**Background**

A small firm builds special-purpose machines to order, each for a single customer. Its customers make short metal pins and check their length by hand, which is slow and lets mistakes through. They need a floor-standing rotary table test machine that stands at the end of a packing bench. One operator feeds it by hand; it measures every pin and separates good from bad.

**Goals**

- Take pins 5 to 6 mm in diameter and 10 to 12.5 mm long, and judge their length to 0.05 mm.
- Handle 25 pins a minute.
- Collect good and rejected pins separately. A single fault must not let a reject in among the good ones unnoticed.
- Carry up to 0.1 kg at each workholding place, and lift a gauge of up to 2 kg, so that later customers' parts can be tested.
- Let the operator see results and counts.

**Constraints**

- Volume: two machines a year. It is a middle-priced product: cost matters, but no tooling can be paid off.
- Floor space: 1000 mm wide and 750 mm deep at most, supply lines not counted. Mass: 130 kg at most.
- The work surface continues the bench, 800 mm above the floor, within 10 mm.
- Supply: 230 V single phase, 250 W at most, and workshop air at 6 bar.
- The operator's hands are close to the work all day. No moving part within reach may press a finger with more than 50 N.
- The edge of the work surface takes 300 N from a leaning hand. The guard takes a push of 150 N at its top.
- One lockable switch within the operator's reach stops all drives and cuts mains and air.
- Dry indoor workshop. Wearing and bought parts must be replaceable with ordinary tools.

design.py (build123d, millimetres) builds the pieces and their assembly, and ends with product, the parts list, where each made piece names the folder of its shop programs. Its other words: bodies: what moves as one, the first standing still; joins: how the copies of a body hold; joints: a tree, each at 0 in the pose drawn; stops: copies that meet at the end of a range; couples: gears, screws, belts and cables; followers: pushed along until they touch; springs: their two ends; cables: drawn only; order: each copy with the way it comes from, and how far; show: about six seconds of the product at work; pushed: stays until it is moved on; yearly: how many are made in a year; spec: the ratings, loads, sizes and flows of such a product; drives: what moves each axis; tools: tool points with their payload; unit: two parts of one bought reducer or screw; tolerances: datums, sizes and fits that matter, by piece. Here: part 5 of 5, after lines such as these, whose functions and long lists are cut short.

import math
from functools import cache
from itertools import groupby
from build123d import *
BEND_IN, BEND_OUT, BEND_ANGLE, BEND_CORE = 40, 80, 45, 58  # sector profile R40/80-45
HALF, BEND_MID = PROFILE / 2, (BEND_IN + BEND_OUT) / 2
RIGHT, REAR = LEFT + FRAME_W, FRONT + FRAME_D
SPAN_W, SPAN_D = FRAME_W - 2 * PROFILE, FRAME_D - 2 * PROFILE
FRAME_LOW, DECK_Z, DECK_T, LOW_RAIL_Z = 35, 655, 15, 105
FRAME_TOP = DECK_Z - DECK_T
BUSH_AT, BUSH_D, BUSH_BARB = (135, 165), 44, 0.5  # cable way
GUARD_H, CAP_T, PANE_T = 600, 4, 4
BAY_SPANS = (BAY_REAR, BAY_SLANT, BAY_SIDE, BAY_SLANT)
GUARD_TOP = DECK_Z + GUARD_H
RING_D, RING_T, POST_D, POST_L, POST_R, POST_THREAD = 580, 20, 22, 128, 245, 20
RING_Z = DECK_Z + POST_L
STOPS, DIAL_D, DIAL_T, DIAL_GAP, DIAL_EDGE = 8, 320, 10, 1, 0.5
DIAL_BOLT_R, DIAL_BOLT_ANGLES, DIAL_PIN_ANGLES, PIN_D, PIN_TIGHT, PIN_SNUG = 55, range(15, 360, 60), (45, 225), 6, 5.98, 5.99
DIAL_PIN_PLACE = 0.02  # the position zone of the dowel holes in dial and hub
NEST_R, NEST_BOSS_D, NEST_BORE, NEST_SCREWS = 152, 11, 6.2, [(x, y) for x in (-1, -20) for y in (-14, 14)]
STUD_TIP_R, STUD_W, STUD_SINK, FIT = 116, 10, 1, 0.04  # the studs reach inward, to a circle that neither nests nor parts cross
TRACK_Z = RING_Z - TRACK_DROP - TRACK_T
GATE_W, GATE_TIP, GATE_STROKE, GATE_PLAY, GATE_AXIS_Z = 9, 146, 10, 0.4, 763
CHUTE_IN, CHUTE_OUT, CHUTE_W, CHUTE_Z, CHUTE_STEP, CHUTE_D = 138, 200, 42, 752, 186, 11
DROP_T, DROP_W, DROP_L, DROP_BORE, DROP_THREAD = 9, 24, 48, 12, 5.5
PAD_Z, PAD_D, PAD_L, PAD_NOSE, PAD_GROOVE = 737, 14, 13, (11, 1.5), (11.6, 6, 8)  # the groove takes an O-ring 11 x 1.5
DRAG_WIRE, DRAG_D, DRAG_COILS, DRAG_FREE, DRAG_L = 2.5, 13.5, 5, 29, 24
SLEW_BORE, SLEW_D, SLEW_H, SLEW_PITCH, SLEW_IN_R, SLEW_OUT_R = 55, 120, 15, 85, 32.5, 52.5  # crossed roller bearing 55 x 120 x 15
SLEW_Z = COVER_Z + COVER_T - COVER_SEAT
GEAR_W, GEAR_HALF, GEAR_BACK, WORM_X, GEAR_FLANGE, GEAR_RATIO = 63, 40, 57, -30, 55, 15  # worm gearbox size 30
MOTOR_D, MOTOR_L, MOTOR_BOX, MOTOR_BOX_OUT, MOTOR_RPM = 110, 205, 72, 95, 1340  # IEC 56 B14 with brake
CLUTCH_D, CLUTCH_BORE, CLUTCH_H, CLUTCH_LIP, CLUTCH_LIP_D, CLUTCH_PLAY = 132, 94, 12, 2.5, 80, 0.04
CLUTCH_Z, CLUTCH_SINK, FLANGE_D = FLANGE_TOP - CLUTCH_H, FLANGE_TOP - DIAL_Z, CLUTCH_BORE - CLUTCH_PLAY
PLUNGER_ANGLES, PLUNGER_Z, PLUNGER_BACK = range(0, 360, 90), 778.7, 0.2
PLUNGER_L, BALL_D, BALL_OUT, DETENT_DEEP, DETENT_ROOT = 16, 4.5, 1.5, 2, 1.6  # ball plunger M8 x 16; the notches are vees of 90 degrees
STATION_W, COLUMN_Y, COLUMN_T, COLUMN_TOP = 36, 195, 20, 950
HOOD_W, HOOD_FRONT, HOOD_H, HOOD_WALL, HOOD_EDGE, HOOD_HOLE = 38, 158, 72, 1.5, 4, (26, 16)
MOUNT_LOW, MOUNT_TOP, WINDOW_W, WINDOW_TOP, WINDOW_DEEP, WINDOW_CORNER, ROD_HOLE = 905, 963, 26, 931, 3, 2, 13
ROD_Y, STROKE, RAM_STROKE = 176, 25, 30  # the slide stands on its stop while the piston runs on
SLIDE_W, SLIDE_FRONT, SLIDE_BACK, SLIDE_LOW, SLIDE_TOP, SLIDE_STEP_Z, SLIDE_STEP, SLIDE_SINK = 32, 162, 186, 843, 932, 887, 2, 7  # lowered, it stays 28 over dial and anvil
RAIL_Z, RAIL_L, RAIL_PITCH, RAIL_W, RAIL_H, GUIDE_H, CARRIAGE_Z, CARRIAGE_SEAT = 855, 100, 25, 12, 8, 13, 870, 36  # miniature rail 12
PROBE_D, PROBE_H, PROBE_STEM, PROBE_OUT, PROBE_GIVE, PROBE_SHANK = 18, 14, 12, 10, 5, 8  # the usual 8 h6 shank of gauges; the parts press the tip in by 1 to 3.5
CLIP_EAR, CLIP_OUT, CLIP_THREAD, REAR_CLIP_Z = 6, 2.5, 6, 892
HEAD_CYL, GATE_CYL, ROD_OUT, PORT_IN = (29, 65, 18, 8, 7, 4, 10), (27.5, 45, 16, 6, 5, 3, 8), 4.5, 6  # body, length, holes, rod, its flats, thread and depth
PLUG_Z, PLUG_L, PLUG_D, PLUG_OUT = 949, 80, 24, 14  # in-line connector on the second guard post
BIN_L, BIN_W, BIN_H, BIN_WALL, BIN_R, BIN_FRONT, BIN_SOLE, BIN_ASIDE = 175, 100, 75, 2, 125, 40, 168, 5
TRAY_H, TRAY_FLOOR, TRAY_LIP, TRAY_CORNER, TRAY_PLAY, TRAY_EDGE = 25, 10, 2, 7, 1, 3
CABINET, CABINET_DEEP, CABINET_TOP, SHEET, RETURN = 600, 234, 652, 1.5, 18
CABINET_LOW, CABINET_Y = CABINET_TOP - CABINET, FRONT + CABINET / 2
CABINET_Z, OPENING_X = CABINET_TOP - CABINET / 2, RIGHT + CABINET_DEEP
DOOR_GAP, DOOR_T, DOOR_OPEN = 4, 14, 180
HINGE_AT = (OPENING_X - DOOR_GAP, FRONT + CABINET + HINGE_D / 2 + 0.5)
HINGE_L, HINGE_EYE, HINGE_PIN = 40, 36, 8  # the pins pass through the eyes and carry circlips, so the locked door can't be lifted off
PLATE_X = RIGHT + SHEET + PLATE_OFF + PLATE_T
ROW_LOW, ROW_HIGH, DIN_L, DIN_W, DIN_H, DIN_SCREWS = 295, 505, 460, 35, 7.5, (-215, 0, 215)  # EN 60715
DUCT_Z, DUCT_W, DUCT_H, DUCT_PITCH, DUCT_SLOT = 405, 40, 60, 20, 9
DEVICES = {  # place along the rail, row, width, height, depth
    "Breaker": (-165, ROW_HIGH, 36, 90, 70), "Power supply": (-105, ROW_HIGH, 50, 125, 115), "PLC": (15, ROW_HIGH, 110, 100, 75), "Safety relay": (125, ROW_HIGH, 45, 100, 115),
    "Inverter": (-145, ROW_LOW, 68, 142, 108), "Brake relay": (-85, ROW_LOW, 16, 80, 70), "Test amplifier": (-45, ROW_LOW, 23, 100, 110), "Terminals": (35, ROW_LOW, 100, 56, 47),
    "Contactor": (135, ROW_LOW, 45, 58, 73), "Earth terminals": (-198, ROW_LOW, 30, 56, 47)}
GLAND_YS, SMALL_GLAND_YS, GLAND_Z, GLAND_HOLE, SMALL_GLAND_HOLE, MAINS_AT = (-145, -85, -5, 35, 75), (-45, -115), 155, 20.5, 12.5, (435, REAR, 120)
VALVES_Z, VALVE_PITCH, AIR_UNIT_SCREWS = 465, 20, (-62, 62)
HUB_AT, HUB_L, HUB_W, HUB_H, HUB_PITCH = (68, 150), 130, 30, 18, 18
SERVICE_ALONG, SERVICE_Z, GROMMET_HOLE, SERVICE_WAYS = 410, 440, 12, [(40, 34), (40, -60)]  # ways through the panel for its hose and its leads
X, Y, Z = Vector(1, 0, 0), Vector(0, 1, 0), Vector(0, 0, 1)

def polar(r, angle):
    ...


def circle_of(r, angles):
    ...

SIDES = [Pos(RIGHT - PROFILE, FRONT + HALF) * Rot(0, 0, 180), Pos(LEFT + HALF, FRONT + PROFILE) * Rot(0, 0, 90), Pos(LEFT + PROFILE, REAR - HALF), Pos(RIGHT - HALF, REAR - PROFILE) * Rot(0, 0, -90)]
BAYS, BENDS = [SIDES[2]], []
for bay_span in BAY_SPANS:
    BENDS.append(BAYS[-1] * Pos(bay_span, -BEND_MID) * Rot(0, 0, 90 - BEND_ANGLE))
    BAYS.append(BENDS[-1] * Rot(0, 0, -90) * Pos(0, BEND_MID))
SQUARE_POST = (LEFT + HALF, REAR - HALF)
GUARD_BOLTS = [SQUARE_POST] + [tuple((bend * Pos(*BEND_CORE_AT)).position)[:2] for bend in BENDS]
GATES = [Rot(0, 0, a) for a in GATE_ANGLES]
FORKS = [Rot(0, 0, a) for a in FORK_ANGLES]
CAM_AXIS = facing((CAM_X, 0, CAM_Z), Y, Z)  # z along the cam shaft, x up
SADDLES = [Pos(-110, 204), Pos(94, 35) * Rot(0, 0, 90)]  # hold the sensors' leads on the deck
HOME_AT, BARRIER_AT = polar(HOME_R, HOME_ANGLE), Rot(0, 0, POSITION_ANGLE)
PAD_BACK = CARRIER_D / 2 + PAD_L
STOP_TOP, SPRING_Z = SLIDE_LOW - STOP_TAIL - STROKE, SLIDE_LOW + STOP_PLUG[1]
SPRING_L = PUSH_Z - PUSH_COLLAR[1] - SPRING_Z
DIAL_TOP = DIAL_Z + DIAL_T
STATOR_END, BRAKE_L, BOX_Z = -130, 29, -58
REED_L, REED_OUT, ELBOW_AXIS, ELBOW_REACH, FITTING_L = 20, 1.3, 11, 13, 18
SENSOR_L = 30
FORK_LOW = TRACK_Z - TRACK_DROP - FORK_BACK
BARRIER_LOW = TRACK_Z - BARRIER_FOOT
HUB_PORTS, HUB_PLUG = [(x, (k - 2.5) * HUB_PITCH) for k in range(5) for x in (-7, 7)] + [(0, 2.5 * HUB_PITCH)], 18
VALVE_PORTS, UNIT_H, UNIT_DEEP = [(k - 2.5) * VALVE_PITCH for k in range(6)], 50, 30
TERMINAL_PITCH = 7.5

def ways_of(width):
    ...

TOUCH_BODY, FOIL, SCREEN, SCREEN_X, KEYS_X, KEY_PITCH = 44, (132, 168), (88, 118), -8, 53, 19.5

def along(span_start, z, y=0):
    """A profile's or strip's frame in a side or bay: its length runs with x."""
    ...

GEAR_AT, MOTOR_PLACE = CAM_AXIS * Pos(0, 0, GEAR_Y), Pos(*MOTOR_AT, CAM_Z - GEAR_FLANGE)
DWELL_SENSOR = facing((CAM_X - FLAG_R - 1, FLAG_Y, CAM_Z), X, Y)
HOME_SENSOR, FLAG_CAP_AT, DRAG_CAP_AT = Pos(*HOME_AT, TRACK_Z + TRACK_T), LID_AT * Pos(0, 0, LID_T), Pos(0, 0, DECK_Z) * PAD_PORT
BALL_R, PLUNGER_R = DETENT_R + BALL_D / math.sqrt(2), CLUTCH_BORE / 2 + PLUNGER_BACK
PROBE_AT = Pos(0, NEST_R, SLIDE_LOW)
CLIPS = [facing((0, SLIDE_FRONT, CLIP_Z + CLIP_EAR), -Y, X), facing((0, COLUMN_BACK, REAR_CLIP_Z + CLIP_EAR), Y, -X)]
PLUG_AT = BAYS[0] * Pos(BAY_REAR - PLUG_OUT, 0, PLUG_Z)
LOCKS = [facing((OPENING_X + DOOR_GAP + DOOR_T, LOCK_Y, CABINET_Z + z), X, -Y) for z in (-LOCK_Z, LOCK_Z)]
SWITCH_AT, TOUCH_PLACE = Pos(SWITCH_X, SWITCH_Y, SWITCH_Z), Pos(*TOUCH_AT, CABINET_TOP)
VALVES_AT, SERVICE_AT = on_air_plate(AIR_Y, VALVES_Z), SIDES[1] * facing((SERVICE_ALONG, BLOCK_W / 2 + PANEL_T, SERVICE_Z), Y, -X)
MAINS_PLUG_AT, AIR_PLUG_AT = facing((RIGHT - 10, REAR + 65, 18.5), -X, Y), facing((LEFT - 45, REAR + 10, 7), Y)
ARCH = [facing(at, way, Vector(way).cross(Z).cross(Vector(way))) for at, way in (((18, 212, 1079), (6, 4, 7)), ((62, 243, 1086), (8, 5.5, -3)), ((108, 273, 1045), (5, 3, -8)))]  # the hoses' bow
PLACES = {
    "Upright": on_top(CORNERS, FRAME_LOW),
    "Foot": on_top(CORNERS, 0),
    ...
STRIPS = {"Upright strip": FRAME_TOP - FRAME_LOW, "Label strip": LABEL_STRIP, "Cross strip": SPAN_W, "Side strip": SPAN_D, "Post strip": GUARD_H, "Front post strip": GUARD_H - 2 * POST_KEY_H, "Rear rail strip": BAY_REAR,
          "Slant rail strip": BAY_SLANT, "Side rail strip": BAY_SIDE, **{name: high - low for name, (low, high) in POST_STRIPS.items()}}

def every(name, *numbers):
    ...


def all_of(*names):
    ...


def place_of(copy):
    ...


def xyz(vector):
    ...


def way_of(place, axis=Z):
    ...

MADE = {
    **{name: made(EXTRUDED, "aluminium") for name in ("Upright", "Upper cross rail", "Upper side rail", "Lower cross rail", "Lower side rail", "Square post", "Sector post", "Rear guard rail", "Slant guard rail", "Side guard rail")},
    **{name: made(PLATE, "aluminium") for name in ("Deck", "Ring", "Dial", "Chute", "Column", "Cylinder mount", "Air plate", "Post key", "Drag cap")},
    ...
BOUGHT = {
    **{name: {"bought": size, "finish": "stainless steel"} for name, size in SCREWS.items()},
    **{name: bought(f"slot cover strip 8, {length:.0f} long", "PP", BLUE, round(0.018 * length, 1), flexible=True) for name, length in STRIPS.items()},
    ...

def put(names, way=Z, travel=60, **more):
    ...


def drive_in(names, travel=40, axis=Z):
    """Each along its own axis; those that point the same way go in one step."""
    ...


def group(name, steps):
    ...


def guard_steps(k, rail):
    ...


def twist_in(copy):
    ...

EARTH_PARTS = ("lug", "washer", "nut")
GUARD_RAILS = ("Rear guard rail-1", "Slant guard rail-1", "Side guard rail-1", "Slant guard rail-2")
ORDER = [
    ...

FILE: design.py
    group("cabinet", [put("Cabinet shell"), put("Cabinet floor", -Z), put("Cabinet top"), put("Switch housing"), put(every("Plate stud") + every("Earth stud", 1), X),
                      put("Hinge pin half", Y), *drive_in(every("Hinge screw", 1, 2, 3, 4)),
                      *drive_in(all_of("Gland", "Small gland")), *drive_in(all_of("Gland nut", "Small gland nut"), axis=-Z), *[put([f"Earth {part}-1"], X) for part in EARTH_PARTS],
                      put("Plate spacer", X), put("@switchgear", X, 260), put("Plate nut", X),
                      {"put": ["Switch block-1"], "path": [[0, 0, -140], [0, 15, 0], [CABINET_DEEP, 0, 0]]}, put("Switch plate"), *drive_in("Switch screw"), put("Switch handle")]),
    put("@cabinet", X), *drive_in("Cabinet screw", CABINET_DEEP + 20), put(all_of("Touch panel", "Key foil", "Screen")),
    *[{"put": every("Touch panel clip", *pair), "path": [[side, 0, 0], [0, 0, -55], [CABINET_DEEP, 0, 0]]} for pair, side in (((3, 4), -6), ((1, 2), 6))],
    {"put": ["@door"], "path": [[0, 0, HINGE_L + 1], [0, 12, 0], [60, 0, 0]]}, put("Hinge circlip", Z, 10), put(all_of("Mains plug", "Air plug"), Y),
    group("connector", [put("Inline connector"), put(every("Tie mount", 1), -Z), put(every("Tie mount", 2), Z)]), put("@connector", Z, 380), {"put": every("Cable tie"), "in_place": "tied"},
    *[step for k, rail in enumerate(GUARD_RAILS) for step in guard_steps(k, rail)], *map(twist_in, every("Panel block")),
    *drive_in(all_of(*STRIPS), 8, Y), put(all_of("Square cap", "Sector cap")), put("Rating plate", -Y), *drive_in("Label screw"),
    group("side panel", [put("Side panel"), put("Grommet", -X, 10), put("Service unit", -X), *drive_in("Service screw"), *drive_in("Service nut")]),
    *[put([name], way_of(frame, Y), 30) for name, frame in zip(("Front panel-1", "@side panel", "Front panel-2", "Rear pane-1", "Slant pane-1", "Side pane-1", "Slant pane-2"), SIDES[:3] + BAYS)],
    *drive_in("Panel screw", 15), *[{"put": every(name), "path": [[0, 0, TRAY_LIP + 0.3], xyz(way_of(gate, X) * (BIN_L + 30))]} for name, gate in zip(("Green bin", "Red bin"), GATES)]]

PROFILES = {
    **{copy: (place_of(copy) * Pos(0, 0, length / 2), (HALF, cells * HALF, length / 2)) for name, cells, length in (
        ("Upright", 1, FRAME_TOP - FRAME_LOW), ("Upper cross rail", 2, SPAN_W), ("Upper side rail", 2, SPAN_D), ("Lower cross rail", 1, SPAN_W), ("Lower side rail", 1, SPAN_D)) for copy in every(name)},
    **{rail: (bay * along(span / 2, GUARD_TOP - HALF), (HALF, HALF, span / 2)) for rail, bay, span in zip(GUARD_RAILS, BAYS, BAY_SPANS)},
    "Square post-1": (Pos(*SQUARE_POST, DECK_Z + GUARD_H / 2), (HALF, HALF, GUARD_H / 2)),
    **{copy: (place_of(copy) * Rot(0, 0, BEND_ANGLE / 2) * Pos(BEND_MID, 0, GUARD_H / 2), (HALF, BEND_MID / 2, GUARD_H / 2)) for copy in every("Sector post")}}


def in_slot(name, inside, kind):
    """Joins each copy to the profile that holds this point of it."""
    holds = lambda point, middle, half: all(abs(v) < h for v, h in zip((middle.inverse() * point).position, half))
    return [[copy, host, kind] for copy in every(name) for host, box in PROFILES.items() if holds(place_of(copy) * Pos(inside), *box)]


JOINS = [
    *[[foot, upright, "glue"] for foot, upright in zip(every("Foot"), every("Upright"))],  # medium thread locker, put on when the machine is levelled, with a bolt hole outward
    *[join for name in STRIPS for join in in_slot(name, (0, -3, 10), "snap")], *in_slot("Panel block", (0, 0, -6), "clamp"), *in_slot("Tie mount", (0, 0, -6), "clamp"),
    *in_slot("Corner connector", (-6, 0, -10), "clamp"), *in_slot("Corner connector", (10, 0, 6), "clamp"), *[[mount, "Inline connector-1", "clamp"] for mount in every("Tie mount")],
    ["Square cap-1", "Square post-1", "press"], *[[cap, post, "press"] for cap, post in zip(every("Sector cap"), every("Sector post"))], ["Deck bush-1", "Deck-1", "snap"],
    ["Probe barrel-1", "Slide-1", "clamp"], *[[clip, pin, "snap"] for clip, pin in zip(every("Hinge circlip"), every("Hinge pin half"))],
    ["Green bin-1", "Tray-1", "rests"], ["Red bin-1", "Tray-1", "rests"],
    *[[pin, host, "press"] for name, host in (("Dial dowel", "Dial hub-1"), ("Housing dowel", "Deck-1"), ("Column dowel", "Deck-1"), ("Cover dowel", "Indexer housing-1"), ("Carrier dowel", "Roller carrier-1")) for pin in every(name)],
    ["Front bearing cone-1", "Cam shaft-1", "press"], ["Rear bearing cone-1", "Cam shaft-1", "press"], ["Shaft nut-1", "Cam shaft-1", "glue"],  # thread locker
    ["Front seal-1", "Bearing lid-1", "press"], ["Rear seal-1", "Gearbox adapter-1", "press"], ["Neck seal-1", "Indexer cover-1", "press"],
    *[[reed, cylinder, "clamp"] for reed, cylinder in zip(every("Reed switch"), 2 * every("Head cylinder") + every("Gate cylinder"))], *[[grommet, "Side panel-1", "snap"] for grommet in every("Grommet")],
    *[[part, "Cabinet shell-1", "weld"] for part in all_of("Cabinet floor", "Cabinet top", "Plate stud") + every("Earth stud", 1)],  # TIG corner seams; studs by capacitor discharge
    ["Switch housing-1", "Cabinet top-1", "weld"],
    ["Earth stud-2", "Door-1", "weld"], ["Door seal-1", "Door-1", "glue"],
    *[[clip, "Touch panel-1", "clamp"] for clip in every("Touch panel clip")], *[[part, "Touch panel-1", "glue"] for part in ("Key foil-1", "Screen-1")],
    *[[copy, "DIN rail-1" if row == ROW_LOW else "DIN rail-2", "snap"] for name, (_, row, *_) in DEVICES.items() for copy in every(name)]]


def laid(corners, radius, body="frame"):
    """Straight runs between the corners, each corner rounded."""
    points = [point for point, _ in groupby(Vector(corner) for corner in corners)]
    ways = [(b - a).normalized() for a, b in zip(points, points[1:])]
    through = [(points[0], ways[0])]
    for corner, before, after in zip(points[1:], ways, ways[1:]):
        cut = radius * math.tan(math.radians(before.get_angle(after)) / 2)
        through += [(corner - before * cut, before), (corner + after * cut, after)] if cut > 0.01 else [(corner, after)]
    return [[body, xyz(point), xyz(way)] for point, way in through + [(points[-1], ways[-1])]]


def cable(d, finish, *corners, start=()):
    return {"d": d, "finish": finish, "through": [*start, *laid(corners, 3.6 * d)]}


def at(place, x=0, y=0, z=0):
    return (place * Pos(x, y, z)).position


def over_deck(point, height):
    return Vector(*tuple(point)[:2], DECK_Z + height)


def into_hub(port, height):
    return [over_deck(at(Pos(*HUB_AT), *HUB_PORTS[port]), z) for z in (height, HUB_H + HUB_PLUG)]


def round_the_back(lane, port):
    """Over the deck, clear of the gearmotor's way, and round the column."""
    out, turn = 3.5 * lane, 26 + 5 * lane
    plan = [(-132 - out, 165), (-132 - out, 198.75 + out), (-55 - out / 2, 198.75 + out), (-28 - out / 2, 221 + out), (turn, 221 + out)]
    over, plug = into_hub(port, 55 + 10 * (port % 2))
    return [over_deck(point, 1.6) for point in plan] + [(turn, over.Y, over.Z), over, plug]


def down_bush(lane, height, low):
    return [over_deck(at(Pos(*BUSH_AT), *polar(12, 45 * lane)), z) for z in (height, -low)]


def to_valve(lane, height, port):
    low, mouth = 50 + 8 * lane, at(VALVES_AT, VALVE_PORTS[port], UNIT_H / 2 + 14, UNIT_DEEP / 2)
    return down_bush(lane, height, low) + [over_deck(mouth, -low), mouth]


WAYS = {  # each unit's upper and lower terminals, from the cabinet's front to its rear
    "Breaker": (("", "line"), ("", "L", "N")),
    "Power supply": (("", "", "", "", "panel"), ("L", "N", "PE", "", "24 V", "0 V")),
    "PLC": (("", "", "", "", "inputs", "", "", "", "", "", "panel", "", "", "safety relay"), ("supply", "", "", "run", "", "brake", "length", "", "reject gate", "good gate", "head", "", "pressure")),
    "Safety relay": (("reset", "", "channel 1", "channel 2"), ("supply", "safe 24 V", "coil 1", "coil 2", "feedback 1", "feedback 2")),
    "Earth terminals": (("mains", "inverter", "power supply", "0 V"), ("cabinet", "door", "deck")),
    "Inverter": (("L", "N", "PE", "", "", "", "", "run"), ("", "", "", "", "motor")),
    "Brake relay": (("coil", "contact"), ("brake",)),
    "Test amplifier": (("", "length", "supply"), ("", "probe")),
    "Terminals": (("24 V", "0 V", "bond", "PLC", "amplifier", "safety relay", "", "reject gate", "good gate", "head", "pressure", "safe 24 V", "brake relay"),
                  ("", "", "", "", "", "", "", "reject valve", "good valve", "head valve", "pressure switch", "dump valve")),
    "Contactor": (("L", "N", "", "", "21", "coil"), ("L out", "N out", "", "", "22"))}


def terminal(name, way, copy=0):
    (_, _, width, high, deep), (upper, lower) = DEVICES[name], WAYS[name]
    row, side = (upper, 1) if way in upper else (lower, -1)
    return at(PLACES[name][copy], (row.index(way) - (ways_of(width) - 1) / 2) * TERMINAL_PITCH, side * 0.4 * high, deep - 14)


def into(name, way, run):
    return [terminal(name, way) + X * run, terminal(name, way)]


def through_gland(y, name, way, reach, run=35):
    """From the base, through the cabinet's back wall, to a terminal."""
    return [(RIGHT - reach, y, GLAND_Z), (RIGHT, y, GLAND_Z), (terminal(name, way).X + run, y, GLAND_Z), *into(name, way, run)]


def in_duct(lane, *ends):
    """Between two terminals that face the duct."""
    halves, deep = [], PLATE_X + 10 + 2 * (lane % 22)
    for name, *way in ends:
        side = 1 if DEVICES[name][1] == ROW_LOW else -1
        end, gap = terminal(name, *way), DUCT_Z - side * (DUCT_W / 2 + 9)
        slot = CABINET_Y + max(round((end.Y - CABINET_Y) / DUCT_PITCH), -10) * DUCT_PITCH + 2.2 * (lane % 3 - 1)
        front = max(end.X + 9, deep + 18)
        halves.append([end, (front, end.Y, end.Z), (front, end.Y, gap), (deep, slot, gap), (deep, slot, DUCT_Z + 3 * (lane % 3 - 1))])
    return halves[0] + halves[1][::-1]


def between_contactors(lane, way):
    halves = [[end, end + X * (10 + 3 * lane), end + (10 + 3 * lane, 0, -20 - 4 * lane)] for end in (terminal("Contactor", way, copy) for copy in (0, 1))]
    return halves[0] + halves[1][::-1]


def under_saddle(lane, start, turn, port):
    """Over the deck, between the indexer and the tray."""
    x, (over, plug) = SADDLES[1].position.X + 3 * (lane - 2), into_hub(port, 55)
    return [over_deck((x, start), 1.6), over_deck((x, 60), 1.6), over_deck((turn, 83), 55), (turn, over.Y, over.Z), over, plug]


def over_arch(start, up, aside):
    return start + [["frame", xyz(at(place, up, aside)), xyz(way_of(place))] for place in ARCH]


HOOD_TOP, ELBOW_Y, POST_SIDE = MOUNT_TOP + HOOD_H + 2, ROD_Y + HEAD_CYL[0] / 2 + ELBOW_AXIS, PLUG_AT.position
UPPER_ELBOW, LOWER_ELBOW = [Vector(0, ELBOW_Y, MOUNT_TOP + z + ELBOW_REACH - 7) for z in (HEAD_CYL[1] - PORT_IN, PORT_IN)]
HEAD_HOSES = [laid([UPPER_ELBOW, (0, ELBOW_Y, HOOD_TOP)], 0), laid([LOWER_ELBOW, LOWER_ELBOW + Z * 13, LOWER_ELBOW + (8, 0, 31), (8, ELBOW_Y, HOOD_TOP)], 15)]
TWIN = (-0.8, 0.8)  # the two cores of a reed switch's lead
REED_LEADS = [(s, s * core, laid([at(reed, REED_OUT + core, -s * 2.6), at(reed, REED_OUT + core, -s * 20), *[(s * (8 + core), ELBOW_Y - 5, HOOD_TOP - z) for z in (9, 0)]], 10))
              for reed, s in zip(PLACES["Reed switch"], (1, -1)) for core in TWIN]
PROBE_LOOP = [[body, xyz(point), xyz(way)] for body, point, way in (
    ("head", at(PROBE_AT, PROBE_D / 2 + 3, 0, -8), X), ("head", (28, NEST_R + 3, SLIDE_LOW + 6), Z), ("head", at(CLIPS[0], 12, -CLIP_EAR, CLIP_OUT), -X), ("head", at(CLIPS[0], -12, -CLIP_EAR, CLIP_OUT), -X),
    ("frame", (-68, COLUMN_Y - 5, REAR_CLIP_Z - 16), (0, 3, 2)))]
HOME_TAIL, POSITION_TAIL, FORK_TAILS = at(HOME_SENSOR, z=-SENSOR_L), at(BARRIER_AT, STUD_TIP_R + 10, 0, BARRIER_LOW), [at(fork, NEST_R, 0, FORK_LOW) for fork in FORKS]
GATE_LEADS = [[at(reed, 2 * REED_OUT), at(reed, 24), at(gate, 100, -38, CHUTE_Z - 6)] for reed, gate in zip(PLACES["Reed switch"][2:], GATES)]
GATE_MOUTHS = [(at(place, z=FITTING_L - 7), way_of(place)) for place in PLACES["Gate throttle"]]
MOTOR_GLANDS = [at(MOTOR_PLACE, 74, y, BOX_Z - MOTOR_BOX / 2 - 18) for y in (-16, 16)]
COILS = [at(VALVES_AT, k * 2 * VALVE_PITCH, -UNIT_H / 2 - 15, UNIT_DEEP + 29) for k in (1, 0, -1)]
SWITCH_BACK, LUGS = SWITCH_AT * Pos(0, 0, -SHEET - 66), [at(lug, 0, -18, 2.5) for lug in PLACES["Earth lug"]]
AIR_IN, AIR_OUT = at(SERVICE_AT, -40, -UNIT_H / 2 - 16, UNIT_DEEP / 2), [at(SERVICE_AT, *SERVICE_WAYS[0], z) for z in (4, -30)]
SERVICE_LEADS = [[at(SERVICE_AT, SERVICE_WAYS[1][0] + aside, y, z) for y, z in ((-14, 61), (SERVICE_WAYS[1][1], 61), (SERVICE_WAYS[1][1], -20))] for aside in (1.6, -1.6)]
MAINS_IN, MAINS_EARTH = [[at(SWITCH_BACK, x, -18, z) for z in (-run, 0)] for x, run in ((15, 34), (-15, 18))]
VALVES_IN = at(VALVES_AT, 0, -UNIT_H / 2 - 16, UNIT_DEEP / 2)
PALE, DARK, GREY, AIR_BLUE, ORANGE, EARTH = "#dedcc8 plastic", "black rubber", "#74797c plastic", "#3f7fd0 plastic", "#e07a1e plastic", "#9fc02a plastic"
LIVE, NEUTRAL, CONTROL = "#5a3a24 plastic", "#6fb0e6 plastic", "#1f2f7a plastic"
WIRES = [
    *[(colour, (a, way, m), (b, way, n)) for a, m, b, n in (("Breaker", 0, "Power supply", 0), ("Breaker", 0, "Contactor", 0), ("Contactor", 1, "Inverter", 0)) for way, colour in (("L", LIVE), ("N", NEUTRAL))],
    *[(EARTH, ("Earth terminals", way), end) for way, end in (("inverter", ("Inverter", "PE")), ("power supply", ("Power supply", "PE")), ("0 V", ("Terminals", "bond")))],
    *[(CONTROL, ("Power supply", way), ("Terminals", way)) for way in ("24 V", "0 V")],
    *[(CONTROL, ("Terminals", way), (name, "supply")) for way, name in (("PLC", "PLC"), ("amplifier", "Test amplifier"), ("safety relay", "Safety relay"))],
    *[(CONTROL, ("Safety relay", f"{way} {copy + 1}"), ("Contactor", end, copy)) for way, end in (("coil", "coil"), ("feedback", "21")) for copy in (0, 1)],
    (CONTROL, ("Safety relay", "safe 24 V"), ("Terminals", "safe 24 V")), (CONTROL, ("Terminals", "brake relay"), ("Brake relay", "contact")),
    *[(GREY, ("PLC", way), end) for way, end in (("run", ("Inverter", "run")), ("brake", ("Brake relay", "coil")), ("length", ("Test amplifier", "length")))],
    *[(GREY, ("PLC", way), ("Terminals", way)) for way in ("reject gate", "good gate", "head", "pressure")]]

# Mains 230 V, 1.1 A, fused at 6 A: the plug's 3 x 1.5 mm2 ends on the shrouded terminals of the main switch (also the emergency-off), so nothing else stays live. Then the breaker;
#   from there to the power supply and, through the main contacts of two contactors in series, to the inverter. No mains reaches the 24 V terminals.
# Earth goes from the switch to terminals of its own, and from there by a lead each to the inverter, the power supply, the cabinet, the door, the deck and 0 V.
# Motor 3 x 230 V, 0.6 A, 1.7 A at most: from the inverter, 4 x 1.5 mm2 screened. Its brake, 24 V 0.5 A, is let go by the brake relay, 2 x 0.75 mm2.
# 24 V, 5 A from the power supply, 2 A in use: touch panel and terminals, which feed PLC, amplifier and safety relay; the control leads are twin or multi-core.
#   The main switch's two early contacts open the safety relay's channels. Its three contacts drop both contactors and the safe 24 V of the brake and the dump valve.
#   It starts again only when a key on the panel is let go and both contactors' mirror contacts (21, 22) are shut.
# PLC inputs, through the distributor and its trunk of 14 x 0.14 mm2: dial in position, home, part present, nest empty, cam in dwell, two drop sensors, two gates shut, head up and head down.
#   By their own leads: the pressure switch and the safety relay's state. The gauging probe goes to the amplifier, and that to an analogue input; a master pin gives its zero.
#   The PLC counts out each good bin and then stops the machine until the master pin reads right.
# PLC outputs, 0.5 A each: inverter run, brake relay, reset, three valves of 1 W. The dial steps only with the head up and both gates shut; a valve at rest holds the head up or its gate shut.
#   Head and gates move only once the dial's signal has gone and come again in the dwell. It comes within 0.8 at the nest, and the tip clears the nest's bore within 1.6, so a clutch that is
#   only partly out of its notches stops the machine. Each steel nest sweeps over the home sensor in mid-step, so that input is read only while cam in dwell and dial in position are both on.
#   It must then be on at every eighth stop and at no other: if not, the clutch has slipped, and all that is on the dial is rejected.
# Air, 6 bar: plug, service unit, valve block, and two 4 mm hoses to each cylinder. The regulator is locked at 3 bar. The head's piston presses only on its spring, and lifts the slide inside the mount.
# A multi-core cable is one line to one terminal, the thin leads of the valves and the service unit share glands with holed inserts, and the air runs in hoses and bought units only
CABLES = [
    # mains, earth and the cabinet's wiring
    cable(8, DARK, MAINS_PLUG_AT.position, at(MAINS_PLUG_AT, z=MAINS_PLUG_AT.position.X - MAINS_AT[0]), *[Vector(MAINS_AT) + Y * y for y in (65, 15, -8, -42)], (MAINS_IN[0].X, MAINS_IN[0].Y, MAINS_AT[2]), *MAINS_IN),
    cable(6, DARK, at(SWITCH_BACK, 0, 18), at(SWITCH_BACK, 0, 18, -110), *into("Breaker", "line", 48)),
    *[cable(3, GREY, at(SWITCH_BACK, 18, y), at(SWITCH_BACK, 18, y, -drop), *into("Safety relay", way, run)) for y, drop, run, way in ((5, 240, 26, "channel 1"), (-5, 250, 32, "channel 2"))],
    cable(6, "#3f9a50 plastic", at(TOUCH_PLACE, 40, 60, -TOUCH_BODY), at(TOUCH_PLACE, 40, 60, -TOUCH_BODY - 35), *into("PLC", "panel", 45)),
    cable(4, CONTROL, at(TOUCH_PLACE, 40, -5, -TOUCH_BODY), *into("Power supply", "panel", 50)),
    cable(3, EARTH, *MAINS_EARTH[::-1], *into("Earth terminals", "mains", 56)),
    cable(3, EARTH, *into("Earth terminals", "cabinet", 20)[::-1], terminal("Earth terminals", "cabinet") + (20, 0, -75), LUGS[0] + (65, -60, 60), LUGS[0] + (40, -30, -25), LUGS[0] - Z * 25, LUGS[0]),
    {"d": 3, "finish": EARTH, "through": laid([*into("Earth terminals", "door", 130)[::-1], LUGS[1] + (-60, -150, -55), LUGS[1] + (-45, -70, -55)], 20) + laid([LUGS[1] - Z * 12, LUGS[1]], 0, "door")},
    cable(3, EARTH, LUGS[2], (LUGS[2].X, SMALL_GLAND_YS[1], LUGS[2].Z), *through_gland(SMALL_GLAND_YS[1], "Earth terminals", "deck", RIGHT - LUGS[2].X, 85)),
    cable(2, GREY, *into("PLC", "safety relay", 60)[::-1], *into("Safety relay", "reset", 20)),
    *[cable(2, colour, *in_duct(lane, *ends)) for lane, (colour, *ends) in enumerate(WIRES)],
    *[cable(2, colour, *between_contactors(lane, way)) for lane, (way, colour) in enumerate((("L out", LIVE), ("N out", NEUTRAL), ("22", CONTROL)))],
    # motor, brake and valves
    cable(8, ORANGE, MOTOR_GLANDS[0], MOTOR_GLANDS[0] - Z * 200, *through_gland(GLAND_YS[0], "Inverter", "motor", 150)),
    cable(6, GREY, MOTOR_GLANDS[1], MOTOR_GLANDS[1] - Z * 220, *through_gland(GLAND_YS[1], "Brake relay", "brake", 150)),
    *[cable(3, GREY, coil, coil - X * 50, *through_gland(GLAND_YS[3] + 3.1 * (k - 1), "Terminals", way, 140)) for k, (coil, way) in enumerate(zip(COILS, ("reject valve", "good valve", "head valve")))],
    *[cable(3, GREY, *lead, *through_gland(GLAND_YS[4] + aside, "Terminals", way, 130)) for lead, aside, way in zip(SERVICE_LEADS, (-1.6, 1.6), ("pressure switch", "dump valve"))],
    # sensors
    cable(3, DARK, POSITION_TAIL, over_deck(POSITION_TAIL, 1.6), over_deck((POSITION_TAIL.X, 40), 1.6), over_deck((-132, 90), 1.6), *round_the_back(0, 4)),
    cable(3, DARK, HOME_TAIL, HOME_TAIL - Z * 20, over_deck((-135.5, 60), 1.6), *round_the_back(1, 6)),
    cable(3, DARK, FORK_TAILS[0], over_deck(FORK_TAILS[0], 1.6), *round_the_back(2, 8)),
    cable(3, DARK, at(DWELL_SENSOR, z=-SENSOR_L), at(DWELL_SENSOR, z=-SENSOR_L - 35), over_deck((-160, -60), 1.6), over_deck((-160, 40), 1.6), *round_the_back(3, 9)),
    cable(3, DARK, FORK_TAILS[1], over_deck(FORK_TAILS[1], 1.6), *under_saddle(0, -70, 38, 2)),
    cable(2.5, DARK, *GATE_LEADS[1], *under_saddle(1, -60, 61, 0)),
    cable(3, DARK, *[at(PLACES["Drop sensor"][1], r, 0, -DROP_T / 2) for r in (NEST_R - 12, NEST_R - 32)], *under_saddle(2, -45, 75, 1)),
    cable(2.5, DARK, *GATE_LEADS[0], *under_saddle(3, -15, 97, 3)),
    cable(3, DARK, *[at(PLACES["Drop sensor"][0], r, 0, -DROP_T / 2) for r in (NEST_R - 12, 100)], *under_saddle(4, 0, 102, 5)),
    *[cable(1.5, PALE, *[at(PLUG_AT, -1.6 * s, core, PLUG_L / 2 + z) for z in (24, 14)], start=over_arch(lead, -3.2 * s, core)) for s, core, lead in REED_LEADS],
    cable(3, GREY, at(PLUG_AT, z=-PLUG_L / 2 - 14), over_deck(POST_SIDE, 112), over_deck((100, 200), 112), over_deck((100, 170), 55), *into_hub(7, 55)),
    cable(6, GREY, *into_hub(10, 85)[::-1], *down_bush(4, 85, 300), *through_gland(GLAND_YS[2], "PLC", "inputs", 160, 78)),
    cable(3, DARK, at(CLIPS[1], 14, -CLIP_EAR, CLIP_OUT), at(CLIPS[1], -24, -CLIP_EAR, CLIP_OUT), over_deck(at(CLIPS[1], -24, 0, CLIP_OUT), 70), over_deck((112, 205), 70), *down_bush(3, 70, 280),
          *through_gland(SMALL_GLAND_YS[0], "Test amplifier", "probe", 170), start=PROBE_LOOP),
    # air
    cable(8, AIR_BLUE, AIR_PLUG_AT.position, at(AIR_PLUG_AT, z=-100), AIR_IN - Z * 130, AIR_IN),
    cable(6, AIR_BLUE, *AIR_OUT, (AIR_OUT[1].X, VALVES_IN.Y, VALVES_IN.Z - 30), VALVES_IN - Z * 30, VALVES_IN),
    *[cable(4, PALE, at(PLUG_AT, x, -15, PLUG_L / 2), over_deck(at(PLUG_AT, x, -15), 108), *to_valve(lane, 108, port), start=over_arch(hose, 0, aside))
      for hose, aside, x, lane, port in zip(HEAD_HOSES, (-2.1, 2.1), (4, 9), (2, 1), (0, 1))],
    *[cable(4, AIR_BLUE, mouth, mouth + way * run, *to_valve(lane, 60, port)) for (mouth, way), run, lane, port in zip(GATE_MOUTHS[:2], (120, 105), (0, 7), (2, 3))],
    *[cable(4, AIR_BLUE, mouth, mouth + way * run, at(GATES[1], r, run + 25, DECK_Z + 100), over_deck((x, 60), 35), *to_valve(lane, 35, port))
      for (mouth, way), run, r, x, lane, port in zip(GATE_MOUTHS[2:], (37, 31), (102, 98), (115, 109), (6, 5), (4, 5))]]


def hinge(name, on, moves, at, axis, **more):
    return {"name": name, "type": "hinge", "on": on, "moves": moves, "at": xyz(at), "axis": xyz(axis), **more}


def slide(name, on, moves, at, axis, stroke, **more):
    return {"name": name, "type": "slide", "on": on, "moves": moves, "at": xyz(at), "axis": xyz(axis), "range": [0, stroke], **more}


def cycle(turns, gate):
    return [{"move": {"index": 360 * turns}, "seconds": 0.9, "steady": True}, {"move": {"test head": RAM_STROKE, gate: GATE_STROKE}, "seconds": 0.5}, {"move": {"test head": 0, gate: 0}, "seconds": 0.5}]


def dial_dowel_holes(z):
    """Reamed in one set-up, on the dial with its nests' bores, and measured before the dowels go in."""
    return {"general": "ISO 2768-mK", "features": [{"at": [x, y, z], "size": "H7", "position": DIAL_PIN_PLACE} for x, y in circle_of(DIAL_BOLT_R, DIAL_PIN_ANGLES)]}


BALLS = {f"clutch ball {n}": ball for n, ball in enumerate(every("Plunger ball"), 1)}

product = {
    "name": "Rotary table test machine",
    "yearly": 2,
    "pieces": {**{name: {"folder": name.lower().replace(" ", "_"), **entry} for name, entry in MADE.items()}, **BOUGHT},

    "bodies": {
        "frame": ["Deck-1"],
        "cam shaft": all_of("Cam", "Cam shaft", "Cam key", "Gearbox key", "Cam spacer", "Shaft nut", "Front bearing cone", "Rear bearing cone", "Worm wheel", "Dwell flag", "Flag screw"),
        "rotor": all_of("Motor rotor", "Worm"),
        "carrier": all_of("Output flange", "Output bearing inner ring", "Inner ring screw", "Roller carrier", "Roller", "Carrier screw", "Carrier dowel"),
        "dial": all_of("Dial", "Nest", "Position stud", "Home stud", "Nest screw", "Dial screw", "Dial dowel", "Dial hub", "Plunger"),
        **{body: [ball] for body, ball in BALLS.items()},
        "ram": all_of("Head piston", "Push rod"),
        "head": all_of("Slide", "Guide carriage", "Slide screw", "Head spring", "Stop rod", "Probe barrel", "Probe screw") + ["Cable clip-1", "Clip screw-1"],
        "probe": ["Probe pin-1"],
        **{body: [f"{name}-{n}" for name in ("Gate", "Gate piston", "Gate washer", "Gate screw")] for n, body in ((1, "good gate"), (2, "reject gate"))},
        "door": all_of("Door", "Door seal", "Hinge eye half", "Lock body", "Lock nut") + every("Hinge screw", 5, 6, 7, 8) + [f"Earth {part}-2" for part in ("stud", *EARTH_PARTS)],
        "lower tongue": ["Lock tongue-1"], "upper tongue": ["Lock tongue-2"], "handle": ["Switch handle-1"]},
    "joins": JOINS,
    "tolerances": {"Dial": dial_dowel_holes((CLUTCH_SINK + DIAL_T) / 2), "Dial hub": dial_dowel_holes(CLUTCH_H / 2)},
    "joints": [
        hinge("index", "frame", "cam shaft", CAM_AXIS.position, Y), hinge("motor", "frame", "rotor", MOTOR_PLACE.position, Z), hinge("dial", "frame", "carrier", (0, 0, SLEW_Z + SLEW_H / 2), -Z),
        hinge("overload clutch", "carrier", "dial", (0, 0, PLUNGER_Z), Z, holds_by=["Plunger ball-1", "Output flange-1"]),
        *[slide(body, "dial", body, place_of(ball).position, way_of(place_of(ball), -Z), round(PLUNGER_R + BALL_D / 2 - BALL_R, 1)) for body, ball in BALLS.items()],
        slide("test head", "frame", "ram", (0, ROD_Y, MOUNT_TOP), -Z, RAM_STROKE), slide("head slide", "frame", "head", (0, COLUMN_Y - RAIL_H, CARRIAGE_Z), -Z, STROKE),
        slide("probe", "head", "probe", at(PROBE_AT, z=-PROBE_H - PROBE_STEM), Z, PROBE_GIVE, holds_by="load"),  # the part pushes it in; the bought probe's own spring pushes it out
        *[slide(name, "frame", name, (gate * Pos(CHUTE_OUT, 0, GATE_AXIS_Z)).position, way_of(gate, X), GATE_STROKE) for name, gate in zip(("good gate", "reject gate"), GATES)],
        *[hinge(f"{end} lock", "door", f"{end} tongue", lock.position, X, range=[0, 90], holds_by=[f"Lock tongue-{n}", f"Lock body-{n}"]) for n, end, lock in zip((1, 2), ("lower", "upper"), LOCKS)],
        hinge("door", "frame", "door", (*HINGE_AT, CABINET_Z), Z, range=[0, DOOR_OPEN], after={"lower lock": 90, "upper lock": 90}, holds_by="hand"),
        hinge("main switch", "frame", "handle", SWITCH_AT.position, Z, range=[0, 90], holds_by=["Switch handle-1", "Switch block-1"])],
    "stops": [{"joint": "head slide", "at": STROKE, "between": ["Stop rod-1", "Stop screw-1"]}],
    "springs": [{"copy": "Head spring-1", "from": ["head", [0, ROD_Y, SPRING_Z]], "to": ["ram", [0, ROD_Y, SPRING_Z + SPRING_L]]},
                {"copy": "Drag spring-1", "from": ["frame", [PAD_BACK, 0, PAD_Z]], "to": ["frame", [PAD_BACK + DRAG_L, 0, PAD_Z]]}],
    "couples": [{"follows": "motor", "drive": "index", "ratio": GEAR_RATIO, "between": ["Worm-1", "Worm wheel-1"], "unit": True}],
    "followers": [{"joint": "dial", "between": ["Roller-5", "Cam-1"], "pushed": True},  # all eight rollers take their turn, and two lock the dial in the dwell
                  {"joint": "head slide", "between": ["Slide-1", "Push rod-1"], "toward": 1},
                  *[{"joint": body, "between": [ball, "Output flange-1"], "toward": -1} for body, ball in BALLS.items()]],
    "drives": [  # one turn of the cam shaft is one step of the dial; the worm passes three quarters of the motor's 0.64 N m
        {"joint": "index", "by": ["Motor stator-1", "Motor rotor-1"], "rated": 7, "peak": 13, "speed": round(6 * MOTOR_RPM / GEAR_RATIO), "brake": True},
        # cylinders: rated is the pull at the regulator's 3 bar, peak the push at the full 6 bar
        {"joint": "test head", "by": ["Head cylinder-1", "Head piston-1"], "rated": 45, "peak": 121, "speed": 100},
        *[{"joint": name, "by": [f"Gate cylinder-{n}", f"Gate piston-{n}"], "rated": 25, "peak": 68, "speed": 50} for n, name in ((1, "good gate"), (2, "reject gate"))]],
    # 0.1 kg for each of the eight nests is taken at one of them, and the head's cylinder is rated to lift 2 kg of gauges
    "tools": [{"on": "Dial-1", "at": [0, NEST_R, DIAL_TOP], "payload_kg": 0.8}, {"on": "Probe barrel-1", "at": xyz(at(PROBE_AT, z=-PROBE_H - PROBE_STEM - PROBE_OUT)), "payload_kg": 2}],
    "cables": CABLES,
    "order": ORDER,
    "show": cycle(1, "good gate") + cycle(2, "good gate") + cycle(3, "reject gate"),
    "spec": {"grams": 103000,
             "size": [RIGHT + CABINET_DEEP + DOOR_GAP + DOOR_T + RING_D / 2, None, GUARD_TOP + CAP_T], "volts": 230, "watts": 250,
             "loads": [{"on": "Ring-1", "newtons": 300, "way": [0, 0, -1], "at": [-RING_D / 2 + 20, 0, RING_Z + RING_T]}, {"on": "Anvil-1", "newtons": 121, "way": [0, 0, -1], "at": [0, NEST_R, TRACK_Z]},
                       {"on": "Sector post-4", "newtons": 150, "way": [0, 1, 0], "at": [*GUARD_BOLTS[4], GUARD_TOP - HALF]}, {"joint": "index", "newton_metres": 13}]},
}
